**Kick-off: pneumatic row welder for wire mesh**

Makers of shelves, cages and guards still weld small mesh panels one crossing at a time. They need an automatic resistance welder that works along two axes, X and Y, and welds flat panels in short rows. An operator loads the wires by hand.

**Work**
- Mild steel wire, 4 mm: 16 long wires of 1,044 mm at 35 mm pitch, and 21 cross wires of 554 mm at 50 mm pitch.
- Weld a panel in 3 minutes, loading excluded.
- The wire fixture, loaded, weighs up to 25 kg.
- Wires lie 0.8 to 1.0 m above the floor.
- For unloading, leave at least 400 mm between the panel and the electrodes with their hoses.

**Site**
- Floor space 4.0 x 3.2 m, all movements included.
- Mass up to 1,500 kg.
- Supply 380 V, rated 160 A. Short weld peaks up to 300 A are allowed.
- Air at 0.7 MPa. Cooling water at 3 bar, 20 l/min.
- Weld spatter and dust, every shift.
- The customer fences the machine. Our stop circuit must accept that fence's contacts and must cut weld power and motion.

**Business**
- 30 machines a year.
- Works cost at most EUR 25,000, bought parts included.

**Our shop**

We build welded steel machinery. Our portal mill travels 1.8 m, and frames too large for it go to an outside shop. Two fitters build each machine, so keep the number of different assemblies low.

Please come back with a layout, the load cases, and a plain list of what is met and what still needs testing.

---

## How many crossings per stroke

A panel has 16 x 21 = 336 crossings. I allow 1.7 s per stroke: step, close, squeeze, weld for 0.12 s, hold, open. As a starting value for 4 mm wire I take 3.5 kA and 850 N per crossing, to be confirmed on samples.

| Crossings per stroke | Time per panel | Mains peak at 7 V secondary | Verdict |
|---|---|---|---|
| 2 | 168 x 1.7 s = 286 s | about 130 A | too slow |
| **4** | 84 x 1.7 s = 143 s | 100 kVA / 380 V = 263 A | chosen |
| 8 | 71 s | about 530 A | over 300 A |

Four crossings along one cross wire span 105 mm, so the electrodes are bars 120 mm long. A 100 mm cylinder at 0.5 MPa gives 3,930 N. The guide, tilted by the electrode's offset, leaves about 780 N per crossing at a friction coefficient of 0.1, short of 850 N. The regulator must go to about 0.6 MPa, which gives 930 N.

## What moves: heads or panel

| Choice | Alternative | Why it loses |
|---|---|---|
| Fixed C-frame, moving jig | Heads on a gantry | It carries a 190 kg transformer, or drags 14 kA through long moving cables |
| Jig carried on both long sides | Jig cantilevered from one side | The free side sags and twists |
| Lower electrode that lifts | Fixed lower electrode | At the wires' height of 902 mm it would hit the jig's combs, which reach down to 887 mm |
| Ball screws | Rack, or open toothed belt | A rack puts the motor and its cables on the carriage; spatter can burn a long open belt |

A bridge crosses the table in Y and a carriage runs along the bridge in X. The bridge is a frame with an open window, and the lower electrode stands up through it. At rest its face is at 862 mm. The screw heads under the carriage's end plates, the lowest things to cross it, pass at 866.6 mm. The upper face opens to 962 mm, 3 mm above the sleeve on the clamp beam.

The X screw must not cross that window. It starts to the right of the weld line, and a drawbar on the carriage reaches out to the right to its nut. The X motor lies folded back beside the screw.

X runs 1,800 mm between buffers. Welding uses X 140 to 1,140; the rest carries the panel away from the heads for unloading. Y runs 735 mm, with the four rows at -260 to -680.

## A throat deep enough for the bridge

The weld line is 1,060 mm in front of the column. With the bridge fully back, 40 mm would remain between the clamp beam's rear end and the upper bus bar.

Each arm is a box of 8 mm sides with a 10 mm top. At the upper arm's root the sides are 292 mm deep, and I is about 82 x 10⁶ mm⁴.
- Stress: 3,930 N x 1,060 mm x 155 mm / 82 x 10⁶ = 8 MPa.
- Deflection: 3,930 x 1,060³ / (3 x 210,000 x 82 x 10⁶) = 0.09 mm. The taper and the column add to this.

Stiffness sets the section, not strength. The lower arm passes under the table's rear rail, so the C-frame is pushed in from behind.

## Two heads from one pattern

The lower head is the upper one turned over. Its cylinder takes line pressure: 0.7 MPa x 7,363 mm² = 5,150 N against 4,710 N at 0.6 MPa. The upper head therefore cannot push it back, and the jig carries no weld force. A stroke nut ends the lift just under the wires.

The electrode stands 80 mm in front of the ram, so its stem can slide up past the housing for height setting. The price is a tilting moment of 3,930 N x 80 mm = 314 N m. With 91 mm of the ram still guided, edge pressure is 6 x 314,000 / (50 x 91²) = 4.6 MPa, which a greased steel ram in grey iron accepts. A single wire under the front crossing makes it 7.5 MPa, or 9 MPa with air at 0.6 MPa, to be checked for wear.

The stem's worst case is a single wire under the bar's outer crossing: 3,930 N x 52.5 mm / 679 mm³ + 3,930 N / 285 mm² = 318 MPa. Soft copper would bend. I use hard-drawn, aged CuCr1Zr, good for about 400 MPa, and press it in because brazing would soften it. The parts list still says only copper and must name the grade. At 0.6 MPa the stem sees 381 MPa, with fatigue at the press fit on top, so a thicker one must be worked out.

Laminate plates, bushes and dowels insulate each head from its arm.

## Copper that stays cool

At 0.12 s in 1.7 s, 14 kA heats like 3.7 kA. The 100 x 10 mm bus bar then sees 3.7 A/mm² and the 800 mm² shunt 4.7 A/mm². Water passes through horn, shoe and a block on the bus bar in turn. I estimate 70 °C at full duty, to be tested.

## One drive for both axes

Each axis has a 750 W servo, a 2:1 toothed belt and a 32 x 32 mm ball screw.

- **Force:** 2.39 N m x 2 x 2π / 0.032 m x 0.9 = 845 N rated, 2,530 N peak.
- **Need in Y:** bridge, carriage and jig are an estimated 205 kg, or about 255 kg with the rotating parts. At 3 m/s² that takes 770 N plus friction.
- **Need in X:** less. It keeps the same set, because buying and fitting one kind of drive, 60 a year, helps to hold the works cost.
- **Speed:** 600 mm/s is 1,125 rpm. A plain 32 mm bar on the X screw's 1.94 m span whirls near 1,600 rpm, and the thread's root lowers that. To stay the usual fifth below, the root must measure about 28 mm; the maker must confirm it, or X runs slower. A 16 mm lead would need 2,250 rpm.

Each axis runs on two size 25 rails with four long blocks. With 60 kg at mid-span, the bridge's two beams and their flats sag about 0.7 mm. The wires lie loose in deep notches, so the lower bar sets their height.

## Holding wires and jig

Half-lapped combs form a grid. Each bar enters a cell of at least 136 x 47 mm, with 8 mm free at either end. Two laminate pins locate the jig. Two 40 mm cylinders clamp its left end with 0.5 MPa x (1,257 + 1,056) mm² = 1,156 N. They open 12.5 mm; the jig needs 7 mm to leave its pins.

## Pieces for 30 machines a year

| Pieces | Material | Process and what it asks |
|---|---|---|
| Table and bridge frames | S235 tube | Sawn, welded; vent holes in closed tubes |
| Column and arms | S235 plate | Laser-cut, some folded, welded |
| Rail flats, screw seats, nose plates | S235 flat bar | Milled after welding; X flats in two lengths, 1,545 and 1,480 mm |
| Head housings | Cast iron | Sand cast with draft, bored; 60 a year repay one pattern |
| Rams | C45 | Turned, induction hardened, ground |
| Carriage beams | Aluminium 6063 | Sawn slotted profile, screwed |
| Carriage plates, nut housings | Aluminium 6061 | Laser-cut; milled |
| Jig combs | S235 | Laser-cut; outer ones get a ground lead-in |
| Holders, horns, shoes | Brass | Sawn and milled; horns and shoes drilled for water |
| Stems, bar electrodes | Copper, grade CuCr1Zr | Turned; milled |
| Bus bars | Copper | Laser-cut, folded |

Rails, screws, servos, cylinders, transformer, chains and most controls are bought.

## Keeping water, weld current and signals apart

Drives, PLC and switchgear sit in a dry cabinet on the column's right wall; all water stays behind that wall. The X chain carries only the clamp's air. The Y chain adds the X motor, switch and earth cables. Either stop button drops both contactors, drive torque, valves and firing. The fence wires in series with them.

## Assembly and service

1. Build the table; fit Y rails, blocks and drive.
2. Push in the C-frame; fit transformer, controls, bus bars and lower head.
3. Pass the bridge in from the front, above the lower electrode, and set it down on its blocks; fit its rails and drive, then the carriage and jig.
4. Fit the upper head, chains, cables and covers.

Four screws release a bar electrode. With a head off its arm, and its holder and the four cylinder screws removed, drawing one pull dowel lets ram and cylinder lift out together. The transformer slides out at the rear.

## Check against the brief

| Target | Verdict |
|---|---|
| 3 minutes per panel | 143 s plus traverses by calculation; to be tested |
| Fixture up to 25 kg | 24.7 kg with wires from its plate sizes, before paint and welds; to be weighed, and if over, the 4.8 kg rear flange gets windows |
| Wires at 0.8 to 1.0 m | Met: 906 mm |
| 400 mm free for unloading | Met at the right end: about 450 mm to the nearest hose |
| 4.0 x 3.2 m | Met: about 3.5 x 2.75 m with the Y chain fully forward |
| 1,500 kg | Met on estimate: 1,300 kg |
| 380 V, 160 A, 300 A peaks | 263 A peak, heating like 70 A, and 12 A for controls: 275 A, if 7 V drives 14 kA. The secondary loop's impedance, 0.5 mΩ at most, must be worked out |
| Air at 0.7 MPa | Met: lift at 0.7 MPa, weld head at about 0.6 MPa |
| Water, 20 l/min | 16 l/min planned, in four branches of 4 l/min; flow at 3 bar to be tested |
| Stop circuit | Provided; to be tested |
| Spatter and dust | Open: rail and screw covers and filters for the cabinet's vents must be drawn, then tested |
| EUR 25,000 | Not costed until bought parts and outside milling are priced; served by the shared drive, the shared head pattern and cut stock |

Limits and open points:
- The clamp stand can meet the upper head at about X 1,035 to 1,315 with Y between about 0 and -230. Two zone switches cut the drives; no hard stop guards that patch. In Y about 18 mm remain for stopping, which from 600 mm/s takes the drive's full peak force. A lower speed there or a hard stop must be added.
- At the rear of Y only 3 mm lie between the limit switch's axis and the buffer's contact, so behind Y -60 the bridge runs at 100 mm/s. At 3 m/s² it stops in 1.7 mm, leaving 13 ms to react; if trials show more, it must slow down.
- Rails and screws run bare, apart from a sheet guard over the X screw's end and wipers on the nuts and blocks. Their covers aren't in the model yet.
- The complete frames exceed our portal mill, so their milling is bought in.

design.py (build123d, millimetres) builds the pieces and their assembly, and ends with product, the parts list, where each made piece names the folder of its shop programs. Its other words: bodies: what moves as one, the first standing still; joins: how the copies of a body hold; joints: a tree, each at 0 in the pose drawn; after: joints that move first; stops: copies that meet at the end of a range; couples: gears, screws, belts and cables; cables: drawn only; order: each copy with the way it comes from, and how far; show: about six seconds of the product at work; carries: the load of its use; yearly: how many are made in a year; spec: the ratings, loads, sizes and flows of such a product; drives: what moves each axis; tools: tool points with their payload; unit: two parts of one bought reducer or screw. Part 1 of 5:

FILE: design.py
"""Pneumatic XY row welder for wire mesh.

A fixed C-frame carries two opposed air heads with bar electrodes. A bridge runs across a tube table (Y)
and a carriage along the bridge (X), each on profile rails and a ball screw, and take the jig between them.
"""
import math
from functools import cache

from build123d import *


# ---------------------------------------------------------------- sizes
# Where the electrodes meet
WELD_X, WELD_Y, WELD_Z = -330, 910, 906
MIRROR_Z = 881  # the lower head is the upper one, turned over about this height
X_STROKE, X_OVERRUN, Y_TRAVEL, Y_OVERRUN = 1800, 30, 720, 15
X_TRAVEL = X_STROKE - X_OVERRUN
HEAD_STROKE, LIFT_STROKE, CLAMP_STROKE, OPEN_GAP = 60, 40, 12.5, 100
RAM_OUT = 20  # the upper ram is drawn this far down its stroke

# Cut edges are drawn square and broken before coating: large plates are chamfered, small pieces tumbled;
# sawn ends of long sections, folded rims and edges beside seams are filed by hand as the welds are dressed
EDGE_BREAK = 0.3

# Table
TABLE_L, TABLE_W, TABLE_H = 3300, 1800, 700
TUBE, TUBE_WALL, TUBE_R = 60, 4, 6
VENT, VENT_AT = 4, 120  # lets the air out of a tube that is welded shut
LEG_Z, FOOT_PLATE_T, FOOT_D, FOOT_M, FOOT_NUT_H, FILLET_WELD = 85, 16, 85, 16, 8, 5
TOP_Z, LOW_Z = TABLE_H - TUBE / 2, 215
END_X, FRONT_Y, REAR_Y = (TABLE_L - TUBE) / 2, TUBE / 2, TABLE_W - TUBE / 2
MID_Y, INNER_Y, BAY = 880, 780, 700
BAY_X = (WELD_X - BAY / 2, WELD_X + BAY / 2)
Y_RAIL_X = (-1035, END_X - BAY)
LANE = 200  # clear width between the two tubes beside a ball screw
LANE_X = BAY_X[1] + TUBE + LANE
TIE_U, TIE_Y, TIE_Z, TIE_W, TIE_T, TIE_EDGE, TIE_PITCH = 170, 1850, 676, 80, 12, 30, 40

# Guides: HGR25 rails and HGH25HA blocks on welded flats
FLAT_W, FLAT_T = 40, 10
SHOULDER = 3  # the datum edge for rails and screw supports, milled with their seats after welding
RAIL_W, RAIL_H, RAIL_PITCH, RAIL_SINK = 23, 22, 60, 9
BLOCK_L, BLOCK_BODY, BLOCK_W, BLOCK_H, BLOCK_HOLES, BLOCK_THREAD = 104.6, 78.6, 48, 40, (50, 35), 8
Y_RAIL_L, Y_RAIL_MID, X_RAIL_L, X_RAIL_MID = 1600, 870, 2800, -85
STOP_L, STOP_H, STOP_HOLES, BUFFER_Z, BUFFER_D, BUFFER_L = 80, 45, (35, 65), 35, 30, 20
SHIM, SHIM_T, PAD_L, PAD_T, PAD_OFFSET = (74, 56), 8, 110, 10, 65
STOP_SINK, RISER_SINK, BUFFER_THREAD = 9, 7, 16
CRUSH = 10  # free beyond each end of X and Y: a pair of buffers takes 46 J, the bridge at full speed, in 7 mm
STRIKER_L, STRIKER_H, DOG_W, DOG_H, BUFFER_LUG_T, BUFFER_LUG_H, Y_BUFFER_Z = 25, 16, 50, 55, 15, 100, 32

# Bridge
BRIDGE_X0, BRIDGE_X1, BRIDGE_Y, BRIDGE_W = -1650, 1680, 1270, 1010
BEAM_H, BEAM_WALL = 40, 3
Y_BLOCK_TOP = TABLE_H + FLAT_T + BLOCK_H
BRIDGE_Z = Y_BLOCK_TOP + SHIM_T + PAD_T
BRIDGE_TOP = BRIDGE_Z + BEAM_H
BRIDGE_Y0, BRIDGE_Y1 = BRIDGE_Y - BRIDGE_W / 2, BRIDGE_Y + BRIDGE_W / 2
X_RAIL_Y = (BRIDGE_Y0 + TUBE / 2, BRIDGE_Y1 - TUBE / 2)
LANE_Y, LANE_START = (BRIDGE_Y - (LANE + TUBE) / 2, BRIDGE_Y + (LANE + TUBE) / 2), WELD_X + 35
Y_BLOCK_Y = (BRIDGE_Y - 320, BRIDGE_Y + 320)
Y_STOP_Y = (MID_Y + TUBE / 2, REAR_Y - TUBE / 2)
DOG_Y = (Y_STOP_Y[0] + BUFFER_LUG_T + BUFFER_L + Y_TRAVEL, Y_STOP_Y[1] - BUFFER_LUG_T - BUFFER_L - Y_OVERRUN)

# Carriage
CAR_X0, CAR_X1, PROFILE, MID_PROFILE_Y = -1645, -375, 40, 1075
X_BLOCK_X, RISER_L, RISER_W, RISER_T, RISER_HOLES, CAR_PLATE_T = (-1390, -525), 160, 60, 25, (135, PROFILE), 12
X_BLOCK_TOP = BRIDGE_TOP + FLAT_T + BLOCK_H
CAR_Z = X_BLOCK_TOP + RISER_T
CAR_TOP, CAR_UNDER = CAR_Z + PROFILE, CAR_Z - CAR_PLATE_T
X_STOP_X = (X_BLOCK_X[0] - RISER_L / 2 - X_OVERRUN - BUFFER_L, X_BLOCK_X[1] + RISER_L / 2 + X_TRAVEL + BUFFER_L)
LEFT_PLATE_W, RIGHT_PLATE_W, DRAWBAR_W, DRAWBAR_ROOT, TOW_W = 145, 65, 80, 140, 64
T_SLOT = [(4.1, 0), (4.1, 4), (10, 4), (10, 7), (4.8, 12.2)]  # half of a size 8 slot: across, deep
PEG_D, PEG_L, PEG_LAND, PEG_WAIST = 6.84, 10, 1, 5  # an end cap's pegs, tight in the profile's 6.8 cores

# Drives, alike on X and Y: 750 W servo, HTD 5M belt, 32 x 32 ball screw in BK20 and BF20 units
SCREW_D, LEAD, JOURNAL, PULLEY_SEAT, MOTOR_SHAFT = 32, 32, 20, 17, 19
NUT_D, NUT_HOLES, NUT_FLANGE_T, HOUSING_L, HOUSING_TOP = 58, (64, 37), 15, 60, 39
HOUSING_W, HOUSING_UNDER, NUT_THREAD, TOP_THREAD, LEAD_IN = 84, 33, 17, 13, 0.5
NUT_TAIL, NUT_FLANGE, NUT_FLATS, NUT_SHIM_T = 5, 92, 68, 2
SUPPORT_Z, SUPPORT_HOLES, FIXED_L, FLOAT_L, SEAT_W, SEAT_T = 34, (19, 70), 35, 26, 45, 12
SUPPORT_W, SUPPORT_TOP, SEAT_PLAY = 88, 16, 2
SHIELD_W, SHIELD_H, SHIELD_T = 200, 50, 2
MOTOR_TEETH, SCREW_TEETH, BELT_PITCH, BELT_W, BELT_X, BELT_CENTRES = 24, 48, 5, 15, 23, 209.1
MOTOR_SQUARE, MOTOR_SPIGOT, MOTOR_HOLES, MOTOR_PLATE_T = 80, 70, 90 / math.sqrt(2), 10
MOTOR_PLUGS, SET_SCREW = (-45, -85), 4  # M4 x 4 stays under the belt's teeth
SCREW_WINDOW, PLATE_EDGE, PLATE_RISE, TAKE_UP = 50, 50, 46, 4
GUARD, GUARD_MID, GUARD_POSTS, GUARD_POST_L = (308, 92), 105, (70, 150), 32
X_SCREW_Z, X_NUT_X, X_FLOAT_X = CAR_UNDER - NUT_SHIM_T - HOUSING_TOP, -193, -281
Y_SCREW_X, Y_SCREW_Z, Y_DRIVE_Y = LANE_X - (TUBE + LANE) / 2, Y_BLOCK_TOP - HOUSING_TOP, 1620
Y_NUT_Y = LANE_Y[0] - PAD_OFFSET
Y_FLOAT_Y = Y_NUT_Y - HOUSING_L / 2 - NUT_TAIL - CRUSH - Y_TRAVEL - FLOAT_L / 2
MOTOR_RATED, MOTOR_PEAK, EFFICIENCY = 2.39, 7.16, 0.9

# Energy chains and switches
CHAIN_W, CHAIN_H, CHAIN_PITCH, CHAIN_END, CHAIN_HOLES, CHAIN_FLOOR = 54, 35, 46, 40, 40, 4
TRAY_W, TRAY_H, TRAY_T = 100, 20, 2
X_CHAIN = dict(lower=2200, tail=40, radius=55, wrap=180, upper=400, end=55)
Y_CHAIN = dict(lower=750, tail=730, radius=75, wrap=165, upper=400, end=75)
X_LOOP, Y_LOOP = (-680, 703, 838 + CHAIN_H / 2), (1712, 320, 715 + CHAIN_H / 2)
X_TRAY, Y_TRAY, TOW_T = (-790, 1600), (30, 1130), (10, 8)
REAR_TRAY, REAR_TRAY_Z = (120, 1630), 636
SWITCH_M, SWITCH_L, SWITCH_OUT, SWITCH_RISE, SWITCH_GAP = 12, 50, 22, 30, 2
BRACKET_T, BRACKET_W, BRACKET_H, BRACKET_L, SWITCH_SLIDE = 3, 60, 60, 40, 20
LIMIT_GAP = 12  # from a flag's edge to the axis of its limit switch, at the last working place
X_SWITCH_X = (-1620, 760, 1370, -1522)
X_ZONE, HOME_FLAG, ZONE_FLAG_W = (1000, 1450), (50, 20), 25  # X at which the clamp stand is level with the head; flags
Y_FLAG_Y, Y_FLAG_W, Y_FLAG_T = (790, 1060), 40, 12
Y_ZONE, Y_ORIGIN = -248, -60  # behind the first the clamp stand is in line with the head; behind the second Y runs at 100 mm/s

# Jig and its clamp
JIG_X0, JIG_L, JIG_Y0, JIG_ROW, JIG_ROWS, JIG_Z, COMB_H = -1520, 1100, 1100, 140, 4, 887, 44
LONG_COMB_T, CROSS_COMB_T, FLANGE_T, FLANGE_TAIL, STRIP_T = 4, 2, 5, 12, 3
WIRE, WIRE_PITCH, ROW_WIRES, END_PLAY = 4, 50, 4, 2
LINE_PITCH, CROSS_WIRES = JIG_ROW / ROW_WIRES, JIG_L // WIRE_PITCH - 1
ROW_Y = [WELD_Y - JIG_Y0 - JIG_ROW * (row + 0.5) for row in range(JIG_ROWS)]  # Y at which each row is welded
Y_SWITCH_Y = (Y_FLAG_Y[0] + ROW_Y[-1] - LIMIT_GAP, *[Y_FLAG_Y[1] + y for y in (Y_ZONE, Y_ORIGIN, LIMIT_GAP)])  # limit, zone, origin, limit
NOTCH, LAP_PLAY, SET_DOWN = WIRE + 0.6, 0.3, 1.5  # a cross wire sinks into the line wires as it welds
COMB_HOLE_D, COMB_HOLES = 4.5, [(JIG_ROW * (row + 0.5), 10) for row in range(JIG_ROWS)]  # a thin comb is screwed down to be chamfered
FLARE, FLARE_LAND = 20, 1  # degrees, and what is left of the top edge
JIG_W, JIG_TOP, JIG_PINS, PIN_D = JIG_ROWS * JIG_ROW, JIG_Z + COMB_H, (50, JIG_L - 50), 22
PIN_L, PIN_PLAY, PIN_BORE, PIN_SEAT, PIN_FLOOR = 10, 0.15, 8.5, 17, 3
CLAMP_X, CLAMP_Y, CLAMP_BAR, CLAMP_ENDS, STAND, STAND_L, STAND_X = -1510, (1026, 1815), 20, (15, 85), 100, 50, -1435
CLAMP_FOOT, SPACER_D, SPACER_BORE, SPACER_L = (20, 6), 16, 8.5, 12.5
SLEEVE_Y, SLEEVE_L, SLEEVE_T = 1550, 120, 2
SHELF_W, BRACE_T, BRACE, BRACE_SCREW = 60, 6, [(0, 0), (0, 44), (-50, STAND), (-78, STAND), (-28, 40), (-28, 0)], (-14, 14)
COMPACT, COMPACT_L, COMPACT_SINK, COMPACT_SEAT, COMPACT_HOLES = 52, 44.5, 7, 64, [(-20, 20), (20, -20)]

# C-frame: u runs across it from the weld line; heights are from the floor
COLUMN_W, COLUMN_Y, COLUMN_BACK, COLUMN_H = 450, 1970, 2580, 1360
FRONT_T, SIDE_T, TOP_T, ARM_T, HOOD_T, NOSE_T, COVER_T = 16, 6, 10, 8, 4, 20, 1.5
BASE_W, BASE_Y0, BASE_Y1, BASE_T, RUNNER, RUNNER_WALL = 560, 1150, 2600, 16, 80, 6
BASE_TOP, WALL_TOP = RUNNER + BASE_T, COLUMN_H - TOP_T
JACK_L, JACKS = 120, [(u, y) for u in (-255, 255) for y in (1220, 1620, 1940, 2540)]
ARM_W, RAM_Y, NOSE_Y, NOSE_Z, NOSE_H = 140, 990, 1063, 1140, 245
ARM_Y = NOSE_Y + NOSE_T
UPPER_BELLY = [(ARM_Y, 1145), (1880, 1058), (COLUMN_Y, 1058)]
LOWER_BELLY, LOWER_TOP = [(ARM_Y, 390), (1400, 390), (1900, 320)], 2 * MIRROR_Z - NOSE_Z
HOOD = [(ARM_Y, 1382), (1740, 1500), (2100, 1500), (2262, COLUMN_H)]
PROP_D, PROP_Y, BELLY_INSET, BELLY_R, DECK_INSET, GUSSET_Y = 40, 1290, 8, 12, 3, 1780
COLUMN_RIB_Z, COLUMN_RIB_W = 1060, 100
THROAT_WINDOW = (0, MIRROR_Z, 150, 250, 12)
SHELF_Z, HOSE_WINDOW, BULKHEAD_Y, BULKHEAD_U = 700, (-170, 2470, 60, 140, 10), 2390, 20
LEAD_HOLES, DRAINS, DRAIN_D = [(180, 2260), (190, 2545)], [(-100, 2440), (0, 2100)], 20
HAND_HOLE, HAND_HOLE_Y = (150, 80, 20), 1180  # under each arm
REAR_OPENING, COVER_W, COVER_Z = (0, 720, 370, 1160, 12), 430, (120, 1320)
COVER_VENTS = [(u, z + 20 * k, 120, 6) for u in (-80, 80) for z in (200, 1150) for k in range(5)]
COVER_SCREWS = [(u, z) for u in (-202, 202) for z in (170, 540, 910, 1280)]
WATER_HOLE, AIR_HOLE, WIRE_HOLE, VALVE_AT, VALVE_PITCH = (1175, 1232), (1308, 1220), (1125, 1255), (1205, 1322), 56
TANK_D, TANK_L, TANK_Y, TANK_Z, TANK_FEET, TANK_PORT, TANK_HOSE = 205, 370, 2350, 1530, (260, 100), 60, (98, 2215)

# Heads
HEAD_H, BARREL_D, BACK_T, HEAD_FLANGE, HEAD_FLANGE_T = 195, 88, 18, 112, 20
DRAFT, CAST_R = 1.1, 5
HEAD_BOLTS = [(u, z) for u in (-56, 56) for z in (30, 82, 152)]
BORE, CAP, CAP_T, TIE_PITCH_SQ, ROD_D, PISTON_L = 100, 112, 25, 84, 25, 63  # SC 100: 113 long and the stroke
PILOT, ROD_END, ROD_THREAD_L, ROD_NUT = (47, 21), -35, 40, 10
STROKES = {"Weld cylinder": (HEAD_STROKE, OPEN_GAP - LIFT_STROKE - 2 * WIRE), "Lift cylinder": (50, LIFT_STROKE)}  # as sold, and to the wires
NIPPLE_Z, BREATHER_Z = 60, 160
CYLINDER_Z = NOSE_Z + HEAD_H
RAM_D, RAM_Z, RAM_L, KEY_PIN_Z, KEY_PIN_D = 50, 1132, 158, 75, 12
RAM_SCREWS = [(0, -15), (-12, 10), (12, 10)]  # the rear pair holds the horn's leverage
RAM_THREADS, HOLDER_THREAD, HORN_THREAD, HOLDER_SINK = (34, 20), 18, 13, 8
BUSH_D, BUSH_L, BUSH_FLANGE = 13.8, 9, 20
DOWELS, DOWEL_D, DOWEL_L, DOWEL_FIT, DOWEL_DEPTH = [(0, 30), (0, 152)], 16, 26, 0.04, 12
SCRAPER_D, SCRAPER_SEAT, SCRAPER_L = 60, 7, 10  # ISO 6195 type B housing for a 50 mm rod
HORN_D, HORN_Z, HORN_CAP_T, HORN_HOLES, SPLIT = 50, 1082, 18, (32, 18), 1
HORN_WAYS, HORN_WAY_L, HORN_CROSS, HORN_CROSS_L = [(-11, 0), (11, 0)], 102, 31, 42  # water out and back along the horn
HOLDER_W, HOLDER_Y0, HOLDER_Y1, HOLDER_CAP_T = 80, -35, 55, 33
HOLDER_H = RAM_Z - HORN_Z
HOLDER_SCREWS = [(u, y) for u in (-32, 32) for y in (-20, 35)]
STEM_D, STEM_L = 20, 180
SOCKET, SOCKET_D, SPIGOT_D = 20, 19, 19.05  # the stem's press fit in the shoe
BAR_L, BAR_T, BAR_H, BAR_GRIP, BAR_HOLES = 120, 18, 50, 20, (-45, -15, 15, 45)
SHOE_L, SHOE_W, SHOE_H, WATER_Z, BARB_Y = 120, 40, 55, 27, 40
WATER_L, PIPE_THREAD, PLUG_D, PLUG_M = SHOE_L / 2 + BARB_Y + 5, 10, 9, 10
WAY_D, BARB_THREAD, BARB_PITCH, BARB_L = 8.8, 9.7, 0.907, 20  # G1/8
BARB_RISE = BAR_H - BAR_GRIP + WATER_Z
LOWER_FACE = WELD_Z - WIRE - LIFT_STROKE
UPPER_FACE = LOWER_FACE + OPEN_GAP - RAM_OUT

# Secondary circuit
BUS_W, BUS_T, BUS_R, BUS_Z, TAB_Y, TAB_TOP, PAD_Y, STAY_Y = 100, 10, 12, 1020, 1440, 1095, 1965, 1545
STAY_L, STAY_TIP, STAY_HOLE, PAD_GAP = {"Upper": 355, "Lower": 145}, 14, 14, 30
PAD_SCREWS = [(u, z) for u in (-25, 25) for z in (920, 970)]
LUG_L, LUG_H, LUG_PITCH, TAB_LUG_Z, ROPE_D = 30, 28, 64, 1078, 25
COOLER_W, COOLER_T, COOLER_Z, COOLER_WAY_Z, COOLER_WAY_L, RETURN_U = 90, 30, (1045, TAB_TOP), 1057, 82, -30
RETURN_HOLES = [(RETURN_U, 1040), (-RETURN_U, 655)]  # where each head's return hose enters the column
TRANSFORMER_FEET, TRANSFORMER_NOSE = [(u, 2405) for u in (-110, 110)], [(u, 730) for u in (-110, 110)]

# Controls: (y, z) on the column's sides
BOX_AT, BOX_W, BOX_H, BOX_D, LID_D, BOX_EARS = (2385, 1123), 286, 306, 115, 25, (230, 340)
BOARD_W, BOARD_H, BOARD_T, BOARD_HOLES, BOARD_RISE = 140, 100, 1.6, (130, 90), 8
BOX_GLAND, SIDE_GLAND, ROCKER_AT, SELECTOR_AT, MANIFOLD_AT = (-95, 22), (2100, 987), (2474, 843), (2390, 850), (2460, 245)
ROCKER_PITCH, SCREEN_HOLES, BEZEL_T, MANIFOLD_T, LID_SCREW_IN = 80, (120, 212), 6, 30, 10
MANIFOLD_PORTS = [(y, z) for y in (-60, -20, 20, 60) for z in (-13, 13)]
SCREEN_AT, STOP_AT, AIR_SET_AT, CLAMP_VALVE_AT = (2085, 1200), (2085, 1000), (2460, 400), (2150, 230)
AIR_ENTRY = ((2178, 1100), (2250, 342))
STATION_AT, STATION, STATION_EARS, BUTTON_PITCH, STATION_LUG_T = (-1370, 1900, 690), (180, 80, 70), 200, 55, 10

# The dry cabinet on the column's right side; all water stays behind that wall
CABINET_Y, CABINET_Z, CABINET_D, CABINET_T, CABINET_LIP = (2200, 2574), (440, 1340), 190, 3, 25
LIP_SCREW_IN, LIP_SCREWS = 16, (-390, -130, 130, 390)
CABINET_VENTS = [(y, z + 20 * k, 120, 6) for y in (2307, 2467) for z in (500, 1200) for k in range(5)]
FLOOR_ENTRY, WALL_ENTRY, ENTRY_D = (345, 2260), (2260, 1280), 70
POWER_Y, POWER_OUT, POLE, POWER_Z, CABLE_OUT = 2485, 60, 35, 560, 172  # the 380 V conductors run straight down, 60 from the wall
POWER_HOLES, PRIMARY = [(POWER_Y + s * POLE, POWER_Z) for s in (-1, 1)], [(s * 25, POWER_Y - POLE) for s in (1, -1)]
MAINS_M, STUD_L = 50, 28
MAIN_EARTH, DOOR_EARTH = (COLUMN_W / 2, 2540, 1250), (COLUMN_W / 2 + CABINET_D, POWER_Y, 940)
COLUMN_EARTH, COVER_EARTH = (COLUMN_W / 2 - SIDE_T, 2480, 730), (150, COLUMN_BACK, 900)
TABLE_EARTH, BRIDGE_EARTH = (290, TABLE_W, 675), (BRIDGE_X1 + MOTOR_PLATE_T, 1000, BRIDGE_Z + 10)
UNITS = {  # y, z, width, height, depth
    "Breaker": (POWER_Y, 1080, 105, 165, 86), "Main contactor": (POWER_Y, 800, 120, 170, 150),
    "Current transformer": (POWER_Y - POLE, 640, 56, 40, 100), "Line filter": (2335, 1230, 60, 110, 50),
    "Control breaker": (2395, 1230, 18, 90, 70), "Power supply": (2290, 1060, 40, 125, 113), "Safety relay": (2340, 1060, 23, 100, 113),
    "Contactor": (2390, 1060, 45, 80, 85), "PLC": (2315, 885, 175, 90, 75), "X drive": (2300, 690, 50, 160, 150),
    "Y drive": (2370, 690, 50, 160, 150), "Terminal strip": (2330, 520, 130, 50, 45)}
THYRISTOR = (120, 400, 110, 170, 100)  # u, z and size on the bulkhead: terminals above, water below

STEEL, SHEET, ALU, BRASS, LAMINATE = "mild steel S235", "steel DC01", "aluminium 6061-T6", "brass C360", "phenolic laminate"
GREY, BLUE, DARK, BLACK = "#c6c7c6 paint", "#323e4e paint", "#3a3d45 paint", "#1c1d20 plastic"
WASHERS = {6: (6.4, 12, 1.6), 8: (8.4, 16, 1.6), 10: (10.5, 20, 2), 12: (13, 24, 2.5)}  # ISO 7089: bore, outside, thickness
PITCH = {3: 0.5, 4: 0.7, 5: 0.8, 6: 1, 8: 1.25, 10: 1.5, 12: 1.75, 16: 2}
X, Y, Z, CUT = Vector(1, 0, 0), Vector(0, 1, 0), Vector(0, 0, 1), Mode.SUBTRACT


# ---------------------------------------------------------------- features
pieces = {}


def piece(name, **data):
    """Enters a piece in the parts list."""
    def enter(function):
        pieces[name] = data if "bought" in data else {"folder": function.__name__[5:], **data}
        return cache(function)
    return enter


def made(name, material=STEEL, finish=GREY, **data):
    return piece(name, material=material, finish=finish, **data)


def bought(name, article, material, finish, grams, **data):
    return piece(name, bought=article, material=material, finish=finish, grams=grams, **data)


def threads(m, spots, along, length, pitch=None, male=False):
    return [{"male": male, "d": m, "pitch": pitch or PITCH[m], "from": list(p), "to": list(Vector(p) + along * length)} for p in spots]


def grid(a, b, x=0, y=0):
    """The four corners of a hole pattern."""
    return [(x + i * a / 2, y + j * b / 2) for i in (-1, 1) for j in (-1, 1)]


def pair(centre, pitch):
    return [(centre[0] + s * pitch / 2, centre[1]) for s in (-1, 1)]


def shifted(spots, x, y):
    return [(a - x, b - y) for a, b in spots]


def corners(x0, x1, y0, y1):
    return [(x0, y0), (x1, y0), (x1, y1), (x0, y1)]


def centred(a, b):
    return corners(-a / 2, a / 2, -b / 2, b / 2)


def level(spots, z):
    return [(x, y, z) for x, y in spots]


def block(x0, x1, y0, y1, z0, z1, mode=Mode.ADD):
    with Locations(((x0 + x1) / 2, (y0 + y1) / 2, (z0 + z1) / 2)):
        Box(abs(x1 - x0), abs(y1 - y0), abs(z1 - z0), mode=mode)


def rods(d, spots, along, length, mode=Mode.ADD):
    with Locations(*[Plane(p, z_dir=along) for p in spots]):
        Cylinder(d / 2, length, align=(Align.CENTER, Align.CENTER, Align.MIN), mode=mode)


def holes(d, spots, along, depth):
    rods(d, spots, along, depth, CUT)


def tapped(m, spots, along, depth, pitch=None):
    """Blind threads, drilled three pitches deeper."""
    pitch = pitch or PITCH[m]
    holes(round(m - pitch + 0.01, 1), spots, along, depth + 3 * pitch)
    holes(m, spots, along, depth)


def water_port(spots, along, depth):
    """Drilled, and tapped G1/8 for a hose barb."""
    holes(WAY_D, spots, along, depth)
    holes(BARB_THREAD, spots, along, PIPE_THREAD)


def plugged_way(spot, along, depth):
    """Drilled, and tapped M10 x 1 for a plug."""
    holes(PLUG_D, [spot], along, depth)
    holes(PLUG_M, [spot], along, PIPE_THREAD)


def plate(outline, t, drilled=None, slots=(), windows=()):
    """A flat piece on z = 0. drilled: {diameter: spots}; slots: (x, y, length, width); windows: (x, y, width, height, radius)."""
    with BuildPart() as part:
        with BuildSketch():
            Polygon(*outline, align=None)
            for d, spots in (drilled or {}).items():
                with Locations(*spots):
                    Circle(d / 2, mode=CUT)
            for x, y, length, width in slots:
                with Locations((x, y)):
                    SlotOverall(length, width, mode=CUT)
            for x, y, width, height, radius in windows:
                with Locations((x, y)):
                    RectangleRounded(width, height, radius, mode=CUT)
        extrude(amount=t, dir=Z)
    return part.part


def turned(outline, axis=Axis.Z):
    """A round piece from (radius, place along the axis)."""
    with BuildPart() as part:
        with BuildSketch(Plane.XZ):
            Polygon(*[(r, s) if axis == Axis.Z else (s, r) for r, s in outline], align=None)
        revolve(axis=axis)
    return part.part


def tube(length, w=TUBE, h=TUBE, wall=TUBE_WALL, r=TUBE_R, mitres=()):
    """Box tube along x with a vent; the mitred ends (-1, 1) are short on the +y side."""
    with BuildPart() as part:
        with BuildSketch(Plane.YZ):
            RectangleRounded(w, h, r)
            RectangleRounded(w - 2 * wall, h - 2 * wall, r - wall, mode=CUT)
        extrude(amount=length / 2, both=True)
        for end in mitres:
            split(bisect_by=Plane((end * (length - w) / 2, 0, 0), z_dir=(-end, -1, 0)))
        holes(VENT, [(VENT_AT - length / 2, w / 2, 0)], -Y, wall)
    return part.part


def folded(line, t, r, width):
    """A bent strip: its middle line in x and z, inside radius r, centred across y."""
    line = [Vector(p) for p in line]
    ways = [(b - a).normalized() for a, b in zip(line, line[1:])]
    left, right, bends = [], [], []
    for p, a, b in zip(line, [ways[0], *ways], [*ways, ways[-1]]):
        out = Z.cross(a + b) * (t / 2 / (1 + a.dot(b)))
        left.append(p + out)
        right.append(p - out)
        if a is not b:
            side = math.copysign(1, a.cross(b).Z)
            bends += [(p + out * side, r), (p - out * side, r + t)]
    with BuildPart() as part:
        with BuildSketch(Plane.XZ) as section:
            Polygon(*right, *left[::-1], align=None)
            for corner, radius in bends:
                fillet(section.vertices().sort_by_distance(corner)[0], radius)
        extrude(amount=width / 2, both=True)
    return part.part


def channel(w, h, t, length):
    a = (w - t) / 2
    return folded([(-a, h), (-a, t / 2), (a, t / 2), (a, h)], t, t, length)


def pan(a, b, h, t=COVER_T):
    """A sheet with four sides folded up, relieved at the corners."""
    with BuildPart() as part:
        add(channel(a, h, t, b - 6 * t))
        add(channel(b, h, t, a - 6 * t), rotation=(0, 0, 90))
        for s in (-1, 1):
            block(s * a / 2, s * (a / 2 - t), -b / 2 + t + 0.3, b / 2 - t - 0.3, 3 * t, h)
            block(-a / 2 + t, a / 2 - t, s * b / 2, s * (b / 2 - t), 3 * t, h)
    return part.part


def hexagon(flats, height, bore=0):
    with BuildPart() as part:
        with BuildSketch():
            RegularPolygon(flats / 2, 6, major_radius=False)
            if bore:
                Circle(bore / 2, mode=CUT)
        extrude(amount=height)
    return part.part


@cache
def make_screw(m, length):
    """ISO 4762."""
    head, key = {3: (5.5, 2.5), 4: (7, 3), 5: (8.5, 4), 6: (10, 5), 8: (13, 6), 10: (16, 8), 12: (18, 10), 16: (24, 14)}[m]
    with BuildPart() as part:
        add(turned([(0, -length), (m / 2, -length), (m / 2, 0), (head / 2, 0), (head / 2, m), (0, m)]))
        with Locations((0, 0, 0.45 * m)):
            add(hexagon(key, m), mode=CUT)
    return part.part


@cache
def make_button_screw(m, length):
    """ISO 7380."""
    head, height, key = {8: (14, 4.4, 5)}[m]
    with BuildPart() as part:
        with BuildSketch(Plane.XZ):
            with BuildLine():
                Polyline((3, height), (0, height), (0, -length), (m / 2, -length), (m / 2, 0), (head / 2, 0), (head / 2, 0.7))
                RadiusArc((head / 2, 0.7), (3, height), -7.5)
            make_face()
        revolve()
        with Locations((0, 0, 0.4 * height)):
            add(hexagon(key, height), mode=CUT)
    return part.part


# ---------------------------------------------------------------- table
LEG_L = TABLE_H - TUBE - LEG_Z - FOOT_PLATE_T


@made("Table long rail")
def make_table_long_rail():
    return tube(TABLE_L, mitres=(-1, 1))


@made("Table end rail")
def make_table_end_rail():
    return tube(TABLE_W, mitres=(-1, 1))


@made("Cross tube")
def make_cross_tube():
    return tube(TABLE_W - 2 * TUBE)


@made("Leg")
def make_leg():
    return tube(LEG_L)


@made("Post")
def make_post():
    return tube(TOP_Z - LOW_Z - TUBE)


@made("Left tie")
def make_left_tie():
    return tube(Y_RAIL_X[0] + END_X - TUBE)


@made("Bay tie")
def make_bay_tie():
    return tube(BAY - TUBE)


@made("Short tie")
def make_short_tie():
    return tube(BAY_X[0] - Y_RAIL_X[0] - TUBE)


@made("Lane tie")
def make_lane_tie():
    return tube(Y_RAIL_X[1] - LANE_X - TUBE)


@made("Left stretcher")
def make_left_stretcher():
    return tube(BAY_X[0] + END_X - TUBE)


@made("Right stretcher")
def make_right_stretcher():
    return tube(END_X - BAY_X[1] - TUBE)


@made("Inner stretcher")
def make_inner_stretcher():
    return tube(INNER_Y - FRONT_Y - TUBE)


@made("Left rear stretcher")
def make_left_rear_stretcher():
    return tube(Y_RAIL_X[0] + END_X)


@made("Right rear stretcher")
def make_right_rear_stretcher():
    return tube(END_X - Y_RAIL_X[1])


@made("Foot plate")
def make_foot_plate():
    with BuildPart() as part:
        with BuildSketch():
            RectangleRounded(TUBE, TUBE, TUBE_R)
            Circle(FOOT_M / 2, mode=CUT)
        extrude(amount=FOOT_PLATE_T)
    return part.part


@bought("Levelling foot", "levelling foot M16 x 100, pad 85", "steel", "#5a5654 paint", 520, threads=threads(FOOT_M, [(0, 0, 34)], Z, 96, male=True))
def make_levelling_foot():
    with BuildPart() as part:
        with BuildSketch(Plane.XZ):
            with BuildLine():
                Polyline((12, 24), (FOOT_M / 2, 24), (FOOT_M / 2, 130), (0, 130), (0, 0), (FOOT_D / 2, 0), (FOOT_D / 2, 7))
                RadiusArc((FOOT_D / 2, 7), (12, 24), -42)
            make_face()
        revolve()
        with Locations((0, 0, 24)):
            add(hexagon(19, 10))
    return part.part


@made("Tie lug")
def make_tie_lug():
    return plate(corners(-TIE_W / 2, TIE_W / 2, TABLE_W - TIE_Y, TIE_EDGE), TIE_T, {12: pair((0, 0), TIE_PITCH)})


@made("Tie ear")
def make_tie_ear():
    return plate(corners(-TIE_W / 2, TIE_W / 2, -TIE_EDGE, COLUMN_Y - TIE_Y), TOP_T, {13.5: pair((0, 0), TIE_PITCH)})


@made("Station lug")
def make_station_lug():
    half = STATION_EARS / 2 + 15
    return plate(corners(-half, half, TABLE_W - STATION_AT[1], STATION[1] / 2), STATION_LUG_T, {6: pair((0, 0), STATION_EARS)})


# ---------------------------------------------------------------- guides
def rail_holes(length):
    spans = length // RAIL_PITCH
    return [(RAIL_PITCH * (k - spans / 2), 0) for k in range(spans + 1)]


def rail_section(play=0.0):
    """HGR25, with its two raceway grooves."""
    w = RAIL_W / 2 + play
    half = [(w, 0), (w, 6), (w - 3.5, 9), (w - 3.5, 12 - play), (w, 15.5 - play), (w, 19), (w - 3, RAIL_H + play)]
    with BuildSketch(Plane.YZ) as section:
        Polygon(*half, *[(-y, z) for y, z in half[::-1]], align=None)
    return section.sketch


def rail(length):
    with BuildPart() as part:
        extrude(rail_section(), length / 2, both=True)
        holes(7, level(rail_holes(length), 0), Z, RAIL_H)
        holes(11, level(rail_holes(length), RAIL_H), -Z, RAIL_SINK)
    return part.part


@bought("Y rail", "linear guide rail HGR25 x 1600", "bearing steel 100Cr6", "steel", 5140)
def make_y_rail():
    return rail(Y_RAIL_L)


@bought("X rail", "linear guide rail HGR25 x 2800", "bearing steel 100Cr6", "steel", 8990)
def make_x_rail():
    return rail(X_RAIL_L)


GUIDE = "linear guide ball block HGH25HA with end seals"
BALL_RETURNS = [(-BLOCK_BODY / 2, y, 18) for y in (-18, 18)]


@bought("Ball block", GUIDE, "bearing steel 100Cr6", "blackened steel", 660, threads=threads(6, level(grid(*BLOCK_HOLES), BLOCK_H), -Z, BLOCK_THREAD))
def make_ball_block():
    with BuildPart() as part:
        block(-BLOCK_BODY / 2, BLOCK_BODY / 2, -BLOCK_W / 2, BLOCK_W / 2, 5.5, BLOCK_H)
        extrude(rail_section(0.04), BLOCK_L, both=True, mode=CUT)
        holes(6, level(grid(*BLOCK_HOLES), BLOCK_H), -Z, BLOCK_THREAD)
        holes(6, BALL_RETURNS, X, BLOCK_BODY)
    return part.part


@bought("Ball return", GUIDE, "acetal (POM)", "#1f6b4a plastic", 30)
def make_ball_return():
    """The block's two end caps with their wipers, and the return tubes between them."""
    with BuildPart() as part:
        rods(6, BALL_RETURNS, X, BLOCK_BODY)
        for s in (-1, 1):
            block(s * BLOCK_BODY / 2, s * BLOCK_L / 2, -BLOCK_W / 2 + 0.5, BLOCK_W / 2 - 0.5, 5.5, BLOCK_H - 0.5)
        extrude(rail_section(0.1), BLOCK_L, both=True, mode=CUT)
    return part.part


def rail_flat(x0, x1, length, stop=()):
    """The rail is pushed against the shoulder as it is screwed down."""
    drilled = {6: [p for p in rail_holes(length) if x0 < p[0] < x1], **({8: [(x, 0) for x in stop]} if stop else {})}
    with BuildPart() as part:
        add(plate(corners(x0, x1, -FLAT_W / 2, FLAT_W / 2), FLAT_T, drilled))
        block(max(x0, -length / 2), min(x1, length / 2), RAIL_W / 2, FLAT_W / 2, FLAT_T, FLAT_T + SHOULDER)
    return part.part


@made("Y rail flat")
def make_y_rail_flat():
    return rail_flat(-Y_RAIL_L / 2, Y_RAIL_L / 2, Y_RAIL_L)


@made("X rail flat")
def make_x_rail_flat():  # two lengths under each rail, so that each lies within the portal mill's travel
    end = X_STOP_X[0] - X_RAIL_MID
    return rail_flat(end - STOP_L, RAIL_PITCH / 2, X_RAIL_L, [end - s for s in STOP_HOLES])


@made("Far X rail flat")
def make_far_x_rail_flat():
    end = X_STOP_X[1] - X_RAIL_MID
    return rail_flat(RAIL_PITCH / 2, end + STOP_L, X_RAIL_L, [end + s for s in STOP_HOLES])


@made("End stop", ALU, "aluminium")
def make_end_stop():
    with BuildPart() as part:
        block(0, STOP_L, -FLAT_W / 2, FLAT_W / 2, 0, STOP_H)
        holes(9, [(s, 0, 0) for s in STOP_HOLES], Z, STOP_H)
        holes(15, [(s, 0, STOP_H) for s in STOP_HOLES], -Z, STOP_SINK)
        tapped(8, [(0, 0, BUFFER_Z)], X, BUFFER_THREAD)
    return part.part


def buffer(d, length):
    return turned([(0, -13), (4, -13), (4, 0), (d / 2, 0), (d / 2, length - 1), (d / 2 - 1, length), (0, length)])


BUFFER_STUD = threads(8, [(0, 0, 0)], -Z, 13, male=True)


@bought("Buffer", "polyurethane buffer 30 x 20, 90 Shore A, stud M8", "TPU", "black rubber", 28, threads=BUFFER_STUD)
def make_buffer():
    return buffer(BUFFER_D, BUFFER_L)


@made("Striker", ALU, "aluminium")
def make_striker():
    """Under a riser's end, so that the buffer bears with its whole face"""
    return plate(centred(RISER_W, STRIKER_L), STRIKER_H, {9: pair((0, 0), PROFILE)})


@made("Buffer lug")
def make_buffer_lug():
    return plate(centred(BUFFER_LUG_H, DOG_W), BUFFER_LUG_T, {8: [(Y_BUFFER_Z, 0)]})


@made("Stop dog")
def make_stop_dog():
    """Hangs under the bridge and runs between two buffers"""
    return plate(corners(0, DOG_H, -DOG_W / 2, DOG_W / 2), DOG_Y[1] - DOG_Y[0])


@made("Switch flag")
def make_switch_flag():
    return plate(corners(*Y_FLAG_Y, -Y_FLAG_W / 2, Y_FLAG_W / 2), Y_FLAG_T)


@made("Packer", ALU, "aluminium")
def make_packer():
    """Shimmed at assembly to take up the welded frames' twist"""
    return plate(centred(*SHIM), SHIM_T, {6.6: grid(*BLOCK_HOLES)})


@made("Bridge pad")
def make_bridge_pad():
    return plate(corners(-PAD_L / 2, PAD_L / 2, -TUBE / 2, PAD_OFFSET + TUBE / 2 + FILLET_WELD), PAD_T, {6.6: grid(*BLOCK_HOLES)})


@made("Switch bracket", SHEET)
def make_switch_bracket():
    """The switch is set along the travel in a slot."""
    h = BRACKET_T / 2
    with BuildPart() as part:
        add(folded([(h, -BRACKET_H), (h, -h), (BRACKET_L, -h)], BRACKET_T, BRACKET_T, BRACKET_W))
        with BuildSketch(Plane((SWITCH_OUT, 0, 0))):
            SlotCenterToCenter(SWITCH_SLIDE, SWITCH_M + 0.5, rotation=90)
        extrude(amount=-BRACKET_T, mode=CUT)
    return part.part


@bought("Proximity switch", "inductive proximity switch M12, 24 V PNP, flush, 4 mm all-metal", "brass", "steel", 30,
        threads=threads(SWITCH_M, [(0, 0, 0)], -Z, SWITCH_L, 1, male=True))
def make_proximity_switch():
    return turned([(0, -SWITCH_L - 5), (4, -SWITCH_L - 5), (4, -SWITCH_L), (SWITCH_M / 2, -SWITCH_L), (SWITCH_M / 2, 0), (0, 0)])


# ---------------------------------------------------------------- bridge
RIB_L = LANE_Y[0] - X_RAIL_Y[0] - TUBE


def beam(length, mitres=()):
    return tube(length, TUBE, BEAM_H, BEAM_WALL, mitres=mitres)


@made("Bridge beam")
def make_bridge_beam():
    return beam(BRIDGE_X1 - BRIDGE_X0, (-1,))


@made("Bridge end")
def make_bridge_end():
    return beam(BRIDGE_W, (-1, 1))


@made("Bridge cross tube")
def make_bridge_cross_tube():
    return beam(BRIDGE_W - 2 * TUBE)


@made("Lane beam")
def make_lane_beam():
    return beam(BRIDGE_X1 - LANE_START)


@made("Bridge rib")
def make_bridge_rib():
    return beam(RIB_L)


# ---------------------------------------------------------------- drives: x along the screw, 0 at the motor's flange
def motor_plate(outline):
    """The servo's 80 flange (spigot 70, four holes on 90) slides in slots to tension the belt."""
    seat = [(BELT_CENTRES, 0, MOTOR_SPIGOT + 0.4), *[(x, y, 7.2) for x, y in grid(MOTOR_HOLES, MOTOR_HOLES, BELT_CENTRES)]]
    slots = [(x, y, width + TAKE_UP, width) for x, y, width in seat]
    return plate(outline, MOTOR_PLATE_T, {SCREW_WINDOW: [(0, 0)], 6: [(s, 0) for s in GUARD_POSTS]}, slots)


@made("Y motor plate")
def make_y_motor_plate():
    return motor_plate(corners(-PLATE_EDGE, BELT_CENTRES + PLATE_EDGE, -LANE / 2, LANE / 2))


@made("X motor plate")
def make_x_motor_plate():
    low, high, half, far = BRIDGE_Z - X_SCREW_Z, BRIDGE_TOP - X_SCREW_Z, BRIDGE_W / 2, BELT_CENTRES + PLATE_EDGE
    return motor_plate([(-half, low), (half, low), (half, high), (far, high), (far, PLATE_RISE), (-PLATE_EDGE, PLATE_RISE), (-PLATE_EDGE, high),
                        (-half, high)])


@made("Support seat")
def make_support_seat():
    """Its channel is milled in one set-up with the rails' seats; the support lies against one wall"""
    with BuildPart() as part:
        add(plate(centred(SEAT_W, LANE), SEAT_T + SHOULDER, {8: grid(*SUPPORT_HOLES)}))
        block(-SEAT_W, SEAT_W, -SUPPORT_W / 2, SUPPORT_W / 2 + SEAT_PLAY, SEAT_T, SEAT_T + SHOULDER, CUT)
    return part.part


@made("Spatter guard", SHEET, DARK)
def make_spatter_guard():
    """Roofs the X screw's end, the only length of it that the weld can see past the jig's combs"""
    h = SHIELD_T / 2
    skirt = -FLOAT_L / 2 - 3 * h
    with BuildPart() as part:
        add(folded([(FLOAT_L / 2, h), (skirt, h), (skirt, SHIELD_T - SHIELD_H)], SHIELD_T, SHIELD_T, SHIELD_W))
        holes(9, level(FLOAT_HOLES, 0), Z, SHIELD_T)
    return part.part


@made("Spacer", STEEL, "blackened steel")
def make_spacer():
    return turned(corners(SPACER_BORE / 2, SPACER_D / 2, 0, SPACER_L))


@made("Nut shim", SHEET, "steel")
def make_nut_shim():
    """Ground to the measured gap at assembly, so that the X nut runs on its screw's axis"""
    return plate(centred(HOUSING_L, DRAWBAR_W), NUT_SHIM_T, {6.6: grid(*BLOCK_HOLES[::-1])})


def bearing_core(length, play=0.0, bore=JOURNAL):
    h = length / 2
    return turned([(bore / 2, -h), (14 + play, -h), (14 + play, 5 - h - play), (19 + play, 5 - h - play), (19 + play, h - 5 + play),
                   (14 + play, h - 5 + play), (14 + play, h), (bore / 2, h)], Axis.X)


def support(length, spots):
    with BuildPart() as part:
        block(-length / 2, length / 2, -SUPPORT_W / 2, SUPPORT_W / 2, -SUPPORT_Z, SUPPORT_TOP)
        block(-length / 2, length / 2, -26, 26, SUPPORT_TOP, 26)
        add(bearing_core(length, 0.03, 0), mode=CUT)
        holes(9, level(spots, SUPPORT_TOP), -Z, SUPPORT_TOP + SUPPORT_Z)
    return part.part


FLOAT_HOLES = [(0, s * SUPPORT_HOLES[1] / 2) for s in (-1, 1)]
FIXED, FLOATING = "support unit BK20 with paired angular ball bearings 7004", "support unit BF20 with sealed ball bearing 6004"


@bought("Fixed support", FIXED, "steel", "blackened steel", 1050)
def make_fixed_support():
    return support(FIXED_L, grid(*SUPPORT_HOLES))


@bought("Fixed bearing", FIXED, "bearing steel 100Cr6", "steel", 160)
def make_fixed_bearing():
    return bearing_core(FIXED_L)


@bought("Floating support", FLOATING, "steel", "blackened steel", 720)
def make_floating_support():
    return support(FLOAT_L, FLOAT_HOLES)


@bought("Floating bearing", FLOATING, "bearing steel 100Cr6", "steel", 80)
def make_floating_bearing():
    return bearing_core(FLOAT_L)


KEYS = {PULLEY_SEAT: (5, 3), MOTOR_SHAFT: (6, 3.5)}  # DIN 6885: width and depth in a shaft of that size


def key_top(shaft):
    return shaft / 2 + KEYS[shaft][0] - KEYS[shaft][1]


def key(shaft):
    width, depth = KEYS[shaft]
    with BuildPart() as part:
        with BuildSketch(Plane((BELT_X, 0, shaft / 2 - depth))):
            SlotOverall(20, width)
        extrude(amount=width)
    return part.part


def ball_screw(span):
    """Ends machined for BK20 and BF20; span reaches to the middle of the floating support."""
    far, near, j = -span + FLOAT_L / 2, -(SEAT_W + FIXED_L) / 2, JOURNAL / 2
    with BuildPart() as part:
        add(turned([(0, far - FLOAT_L), (j - 1, far - FLOAT_L), (j, far - FLOAT_L + 1), (j, far), (SCREW_D / 2, far), (SCREW_D / 2, near),
                    (j, near), (j, 8),
                    (PULLEY_SEAT / 2, 8), (PULLEY_SEAT / 2, 34.5), (PULLEY_SEAT / 2 - 0.5, 35), (0, 35)], Axis.X))
        add(key(PULLEY_SEAT), mode=CUT)
    return part.part


def ball_nut():
    face, tail, bore, r = HOUSING_L / 2, -HOUSING_L / 2 - NUT_TAIL, SCREW_D / 2 + 0.05, NUT_D / 2 - 0.02
    with BuildPart() as part:
        add(turned([(bore, tail), (r - 1, tail), (r, tail + 1), (r, face), (NUT_FLANGE / 2, face), (NUT_FLANGE / 2, face + NUT_FLANGE_T),
                    (bore, face + NUT_FLANGE_T)], Axis.X))
        Box(200, 100, NUT_FLATS, mode=Mode.INTERSECT)
        holes(9, [(face, y, z) for y, z in grid(*NUT_HOLES)], X, NUT_FLANGE_T)
    return part.part


X_SCREW, Y_SCREW = "ball screw SFE3232 x 2009, nut with wipers", "ball screw SFE3232 x 1371, nut with wipers"
LOCK_THREAD = threads(JOURNAL, [(-7, 0, 0)], X, 15, 1, male=True)


@bought("X ball screw", X_SCREW, "steel", "steel", 11500, threads=LOCK_THREAD)
def make_x_ball_screw():
    return ball_screw(BRIDGE_X1 - X_FLOAT_X)


@bought("X ball nut", X_SCREW, "steel", "steel", 1300)
def make_x_ball_nut():
    return ball_nut()


@bought("Y ball screw", Y_SCREW, "steel", "steel", 7800, threads=LOCK_THREAD)
def make_y_ball_screw():
    return ball_screw(Y_DRIVE_Y - Y_FLOAT_Y)


@bought("Y ball nut", Y_SCREW, "steel", "steel", 1300)
def make_y_ball_nut():
    return ball_nut()


@bought("Lock nut", "bearing lock nut RN20, M20 x 1, with locking screw", "steel", "blackened steel", 50,
        threads=threads(JOURNAL, [(0, 0, 0)], Z, 11, 1))
def make_lock_nut():
    return hexagon(30, 11, JOURNAL)


@made("Nut housing", ALU, "aluminium")
def make_nut_housing():
    face = HOUSING_L / 2
    with BuildPart() as part:
        block(-face, face, -HOUSING_W / 2, HOUSING_W / 2, -HOUSING_UNDER, HOUSING_TOP)
        holes(NUT_D, [(-face, 0, 0)], X, HOUSING_L)
        chamfer(part.edges().filter_by(GeomType.CIRCLE).sort_by(Axis.X)[-1], LEAD_IN)
        tapped(8, [(face, y, z) for y, z in grid(*NUT_HOLES)], -X, NUT_THREAD)
        tapped(6, level(grid(*BLOCK_HOLES[::-1]), HOUSING_TOP), -Z, TOP_THREAD)
    return part.part


SERVO = "AC servo motor 750 W 220 V 3000 rpm, flange 80, 17-bit encoder"


def rotor(play=0.0):
    r = MOTOR_SHAFT / 2 + play
    return turned([(0, -120 - play), (6 + play, -120 - play), (6 + play, -90 - play), (21 + play, -90 - play), (21 + play, -14 + play),
                   (r, -14 + play), (r, 34.5), (r - 0.5, 35), (0, 35)], Axis.X)


@bought("Servo stator", SERVO, "aluminium", "#24262b paint", 2100)
def make_servo_stator():
    bolts = grid(MOTOR_HOLES, MOTOR_HOLES)
    with BuildPart() as part:
        with BuildSketch(Plane.YZ):
            RectangleRounded(MOTOR_SQUARE, MOTOR_SQUARE, 6)
        extrude(amount=-102)
        holes(26, [(-8, y, z) for y, z in grid(72, 72)], -X, 94)
        add(turned([(0, -135), (31, -135), (35, -131), (35, -102), (0, -102)], Axis.X))  # encoder cap
        rods(MOTOR_SPIGOT, [(0, 0, 0)], X, 3)
        rods(22, [(x, 0, MOTOR_SQUARE / 2) for x in MOTOR_PLUGS], Z, 26)  # keyed power and encoder plugs
        holes(6.6, [(0, y, z) for y, z in bolts], -X, 8)
        add(rotor(0.04), mode=CUT)
    return part.part


@bought("Servo rotor", SERVO, "steel", "steel", 800)
def make_servo_rotor():
    with BuildPart() as part:
        add(rotor())
        add(key(MOTOR_SHAFT), mode=CUT)
    return part.part


@bought("Screw key", "parallel key DIN 6885 A 5 x 5 x 20", "steel C45", "steel", 4)
def make_screw_key():
    return key(PULLEY_SEAT)


@bought("Motor key", "parallel key DIN 6885 A 6 x 6 x 20", "steel C45", "steel", 5)
def make_motor_key():
    return key(MOTOR_SHAFT)


def tip_radius(teeth):
    return teeth * BELT_PITCH / 2 / math.pi - 0.57

def pulley(teeth, shaft):
    r, width, a, b = tip_radius(teeth), KEYS[shaft][0], BELT_X - BELT_W / 2 - 1, BELT_X + BELT_W / 2 + 1
    with BuildPart() as part:
        add(turned([(shaft / 2, 8), (14, 8), (14, a - 1.5), (r + 3.5, a - 1.5), (r + 3.5, a), (r, a), (r, b), (r + 3.5, b), (r + 3.5, b + 1.5),
                    (shaft / 2, b + 1.5)], Axis.X))
        with BuildSketch(Plane.YZ.offset(a)):
            with PolarLocations(r - 0.6, teeth):
                Circle(1.55)
        extrude(amount=b - a, mode=CUT)
        block(8, b + 1.5, -width / 2, width / 2, 0, key_top(shaft) + 0.3, CUT)
        holes(SET_SCREW, [(BELT_X, 0, 0)], Z, r + 1)
    return part.part


def set_thread(teeth, shaft):
    return threads(SET_SCREW, [(BELT_X, 0, tip_radius(teeth))], -Z, tip_radius(teeth) - key_top(shaft))


@bought("Motor pulley", "timing pulley HTD 5M, 24 teeth, bore 19 keyed", "aluminium", "aluminium", 50, threads=set_thread(MOTOR_TEETH, MOTOR_SHAFT))
def make_motor_pulley():
    return pulley(MOTOR_TEETH, MOTOR_SHAFT)


@bought("Screw pulley", "timing pulley HTD 5M, 48 teeth, bore 17 keyed", "aluminium", "aluminium", 230, threads=set_thread(SCREW_TEETH, PULLEY_SEAT))
def make_screw_pulley():
    return pulley(SCREW_TEETH, PULLEY_SEAT)


@bought("Timing belt", "timing belt HTD 600-5M-15", "rubber CR", "black rubber", 35)
def make_timing_belt():
    large, small = tip_radius(SCREW_TEETH), tip_radius(MOTOR_TEETH)
    c = (large - small) / BELT_CENTRES
    s = math.sqrt(1 - c * c)
    with BuildPart() as part:
        with BuildSketch(Plane.YZ.offset(BELT_X)):
            for extra, mode in ((1.7, Mode.ADD), (0, CUT)):
                a, b = large + extra, small + extra
                with BuildLine():
                    first = ThreePointArc((a * c, a * s), (-a, 0), (a * c, -a * s))
                    second = ThreePointArc((BELT_CENTRES + b * c, -b * s), (BELT_CENTRES + b, 0), (BELT_CENTRES + b * c, b * s))
                    Line(first @ 1, second @ 0)
                    Line(second @ 1, first @ 0)
                make_face(mode=mode)
        extrude(amount=BELT_W / 2, both=True)
    return part.part


@bought("Guard post", "hexagon standoff M6 x 32, male and female", "steel", "zinc steel", 20,
        threads=threads(6, [(0, 0, 0)], -Z, 8, male=True) + threads(6, [(0, 0, GUARD_POST_L)], -Z, 12))
def make_guard_post():
    with BuildPart() as part:
        add(hexagon(10, GUARD_POST_L))
        rods(6, [(0, 0, 0)], -Z, 8)
        holes(6, [(0, 0, GUARD_POST_L)], -Z, 12)
    return part.part


@made("Belt guard", SHEET, DARK)
def make_belt_guard():
    with BuildPart() as part:
        add(pan(*GUARD, GUARD_POST_L + 1))
        holes(6.6, [(s - GUARD_MID, 0, 0) for s in GUARD_POSTS], Z, COVER_T)
    return part.part


# ---------------------------------------------------------------- energy chains: origin in the loop, runs toward +x
# Each is drawn as its fixed lower run and its moving loop
def chain_path(tail, radius, wrap, upper, end, **_):
    with BuildLine() as path:
        run = Line((tail, -radius), (0, -radius))
        loop = JernArc(run @ 1, run % 1, radius, -wrap)
        if wrap == 180:
            Line(loop @ 1, (upper, end))
        else:
            TangentArc(loop @ 1, (upper, end), tangent=loop % 1)
    return path.wire()


def links(path, width, inside, bracket):
    """Links along a path. inside: the tunnel's two faces from the middle line; bracket: where the end bracket lies."""
    count = round(path.length / CHAIN_PITCH)

    def point(link, side):
        return path @ (link / count) + Z.cross(path % (link / count)) * side

    def edge(side):
        return [point(k + f, side * h) for k in range(count) for f, h in ((0, 0.75), (0.12, 1), (0.88, 1))] + [point(count, side * 0.75)]

    def bore(side):
        return [point(0, side) - path % 0, *[point(k, side) for k in range(1, count)], point(count, side) + path % 1]

    with BuildPart() as part:
        with BuildSketch(Plane.XZ):
            Polygon(*edge(-CHAIN_H / 2), *edge(CHAIN_H / 2)[::-1], align=None)
            with Locations(*[point(k + 0.5, 0) for k in range(count)]):
                Circle(5, mode=CUT)
        extrude(amount=width / 2, both=True)
        with BuildSketch(Plane.XZ):  # the tunnel, and the gaps between the cross bars
            Polygon(*bore(inside[0]), *bore(inside[1])[::-1], align=None)
            with Locations(*[Location(point(k, 0), -X.get_signed_angle(path % (k / count))) for k in range(1, count)]):
                Rectangle(18, CHAIN_H + 6)
        extrude(amount=width / 2 - 5, both=True, mode=CUT)
        x, z = bracket
        block(x - 12, x + CHAIN_END, -width / 2, width / 2, z, z + 3)
        for s in (-1, 1):
            block(x - 12, x + 10, s * width / 2, s * (width / 2 - 5), z, z + 26)
        holes(6.6, [(x + CHAIN_END / 2, s * CHAIN_HOLES / 2, z) for s in (-1, 1)], Z, 3)
    return part.part


def chain_bed(sizes):
    return -sizes["radius"] - CHAIN_H / 2 - CHAIN_FLOOR


def chain_run(sizes):
    z = chain_bed(sizes) + CHAIN_H / 2
    return links(Edge.make_line((0, z), (sizes["lower"], z)), CHAIN_W + 12, (3 - CHAIN_H / 2, CHAIN_H), (sizes["lower"], chain_bed(sizes)))


def chain_loop(sizes):
    return links(chain_path(**sizes), CHAIN_W, (-12, 12), (sizes["upper"], sizes["end"] - CHAIN_H / 2))


X_ENERGY, Y_ENERGY = "energy chain 25 x 44, R55, 60 links with end brackets", "energy chain 25 x 44, R75, 30 links with end brackets"


@bought("X chain run", X_ENERGY, "PA6", "#39363a plastic", 1650)
def make_x_chain_run():
    return chain_run(X_CHAIN)


@bought("X chain loop", X_ENERGY, "PA6", "#39363a plastic", 450)
def make_x_chain_loop():
    return chain_loop(X_CHAIN)


@bought("Y chain run", Y_ENERGY, "PA6", BLACK, 550)
def make_y_chain_run():
    return chain_run(Y_CHAIN)


@bought("Y chain loop", Y_ENERGY, "PA6", BLACK, 500)
def make_y_chain_loop():
    return chain_loop(Y_CHAIN)


def tray(span, fixed_end=None, across=0):
    """A light steel channel along x, drilled for a chain's fixed end."""
    with BuildPart() as part:
        block(*span, -TRAY_W / 2, TRAY_W / 2, 0, TRAY_H)
        block(*span, TRAY_T - TRAY_W / 2, TRAY_W / 2 - TRAY_T, TRAY_T, TRAY_H, CUT)
        if fixed_end:
            holes(6.6, [(fixed_end + CHAIN_END / 2, across + s * CHAIN_HOLES / 2, 0) for s in (-1, 1)], Z, TRAY_T)
    return part.part


X_TRAY_Y, Y_TRAY_X = BRIDGE_Y0 - TRAY_W / 2, (TABLE_L + TRAY_W) / 2
X_TOW = [(X_LOOP[0] + X_CHAIN["upper"] + CHAIN_END / 2, X_LOOP[1] + s * CHAIN_HOLES / 2) for s in (-1, 1)]
Y_TOW = [(Y_LOOP[0] + s * CHAIN_HOLES / 2, Y_LOOP[1] + Y_CHAIN["upper"] + CHAIN_END / 2) for s in (-1, 1)]


@made("X chain tray")
def make_x_chain_tray():
    return tray(X_TRAY, X_LOOP[0] + X_CHAIN["lower"], X_LOOP[1] - X_TRAY_Y)


@made("Y chain tray")
def make_y_chain_tray():
    return tray(Y_TRAY, Y_LOOP[1] + Y_CHAIN["lower"], Y_TRAY_X - Y_LOOP[0])


@made("Cable tray")
def make_cable_tray():
    return tray(REAR_TRAY)


@made("Tow lug")
def make_tow_lug():
    return plate(corners(-50, 70, -44, 0), TOW_T[1], {6: shifted(Y_TOW, BRIDGE_X1, BRIDGE_Y0)})


@made("Tow pad", ALU, "aluminium")
def make_tow_pad():
    return plate(centred(CHAIN_END, TOW_W), TOW_T[0], {6.6: [(0, s * CHAIN_HOLES / 2) for s in (-1, 1)]})
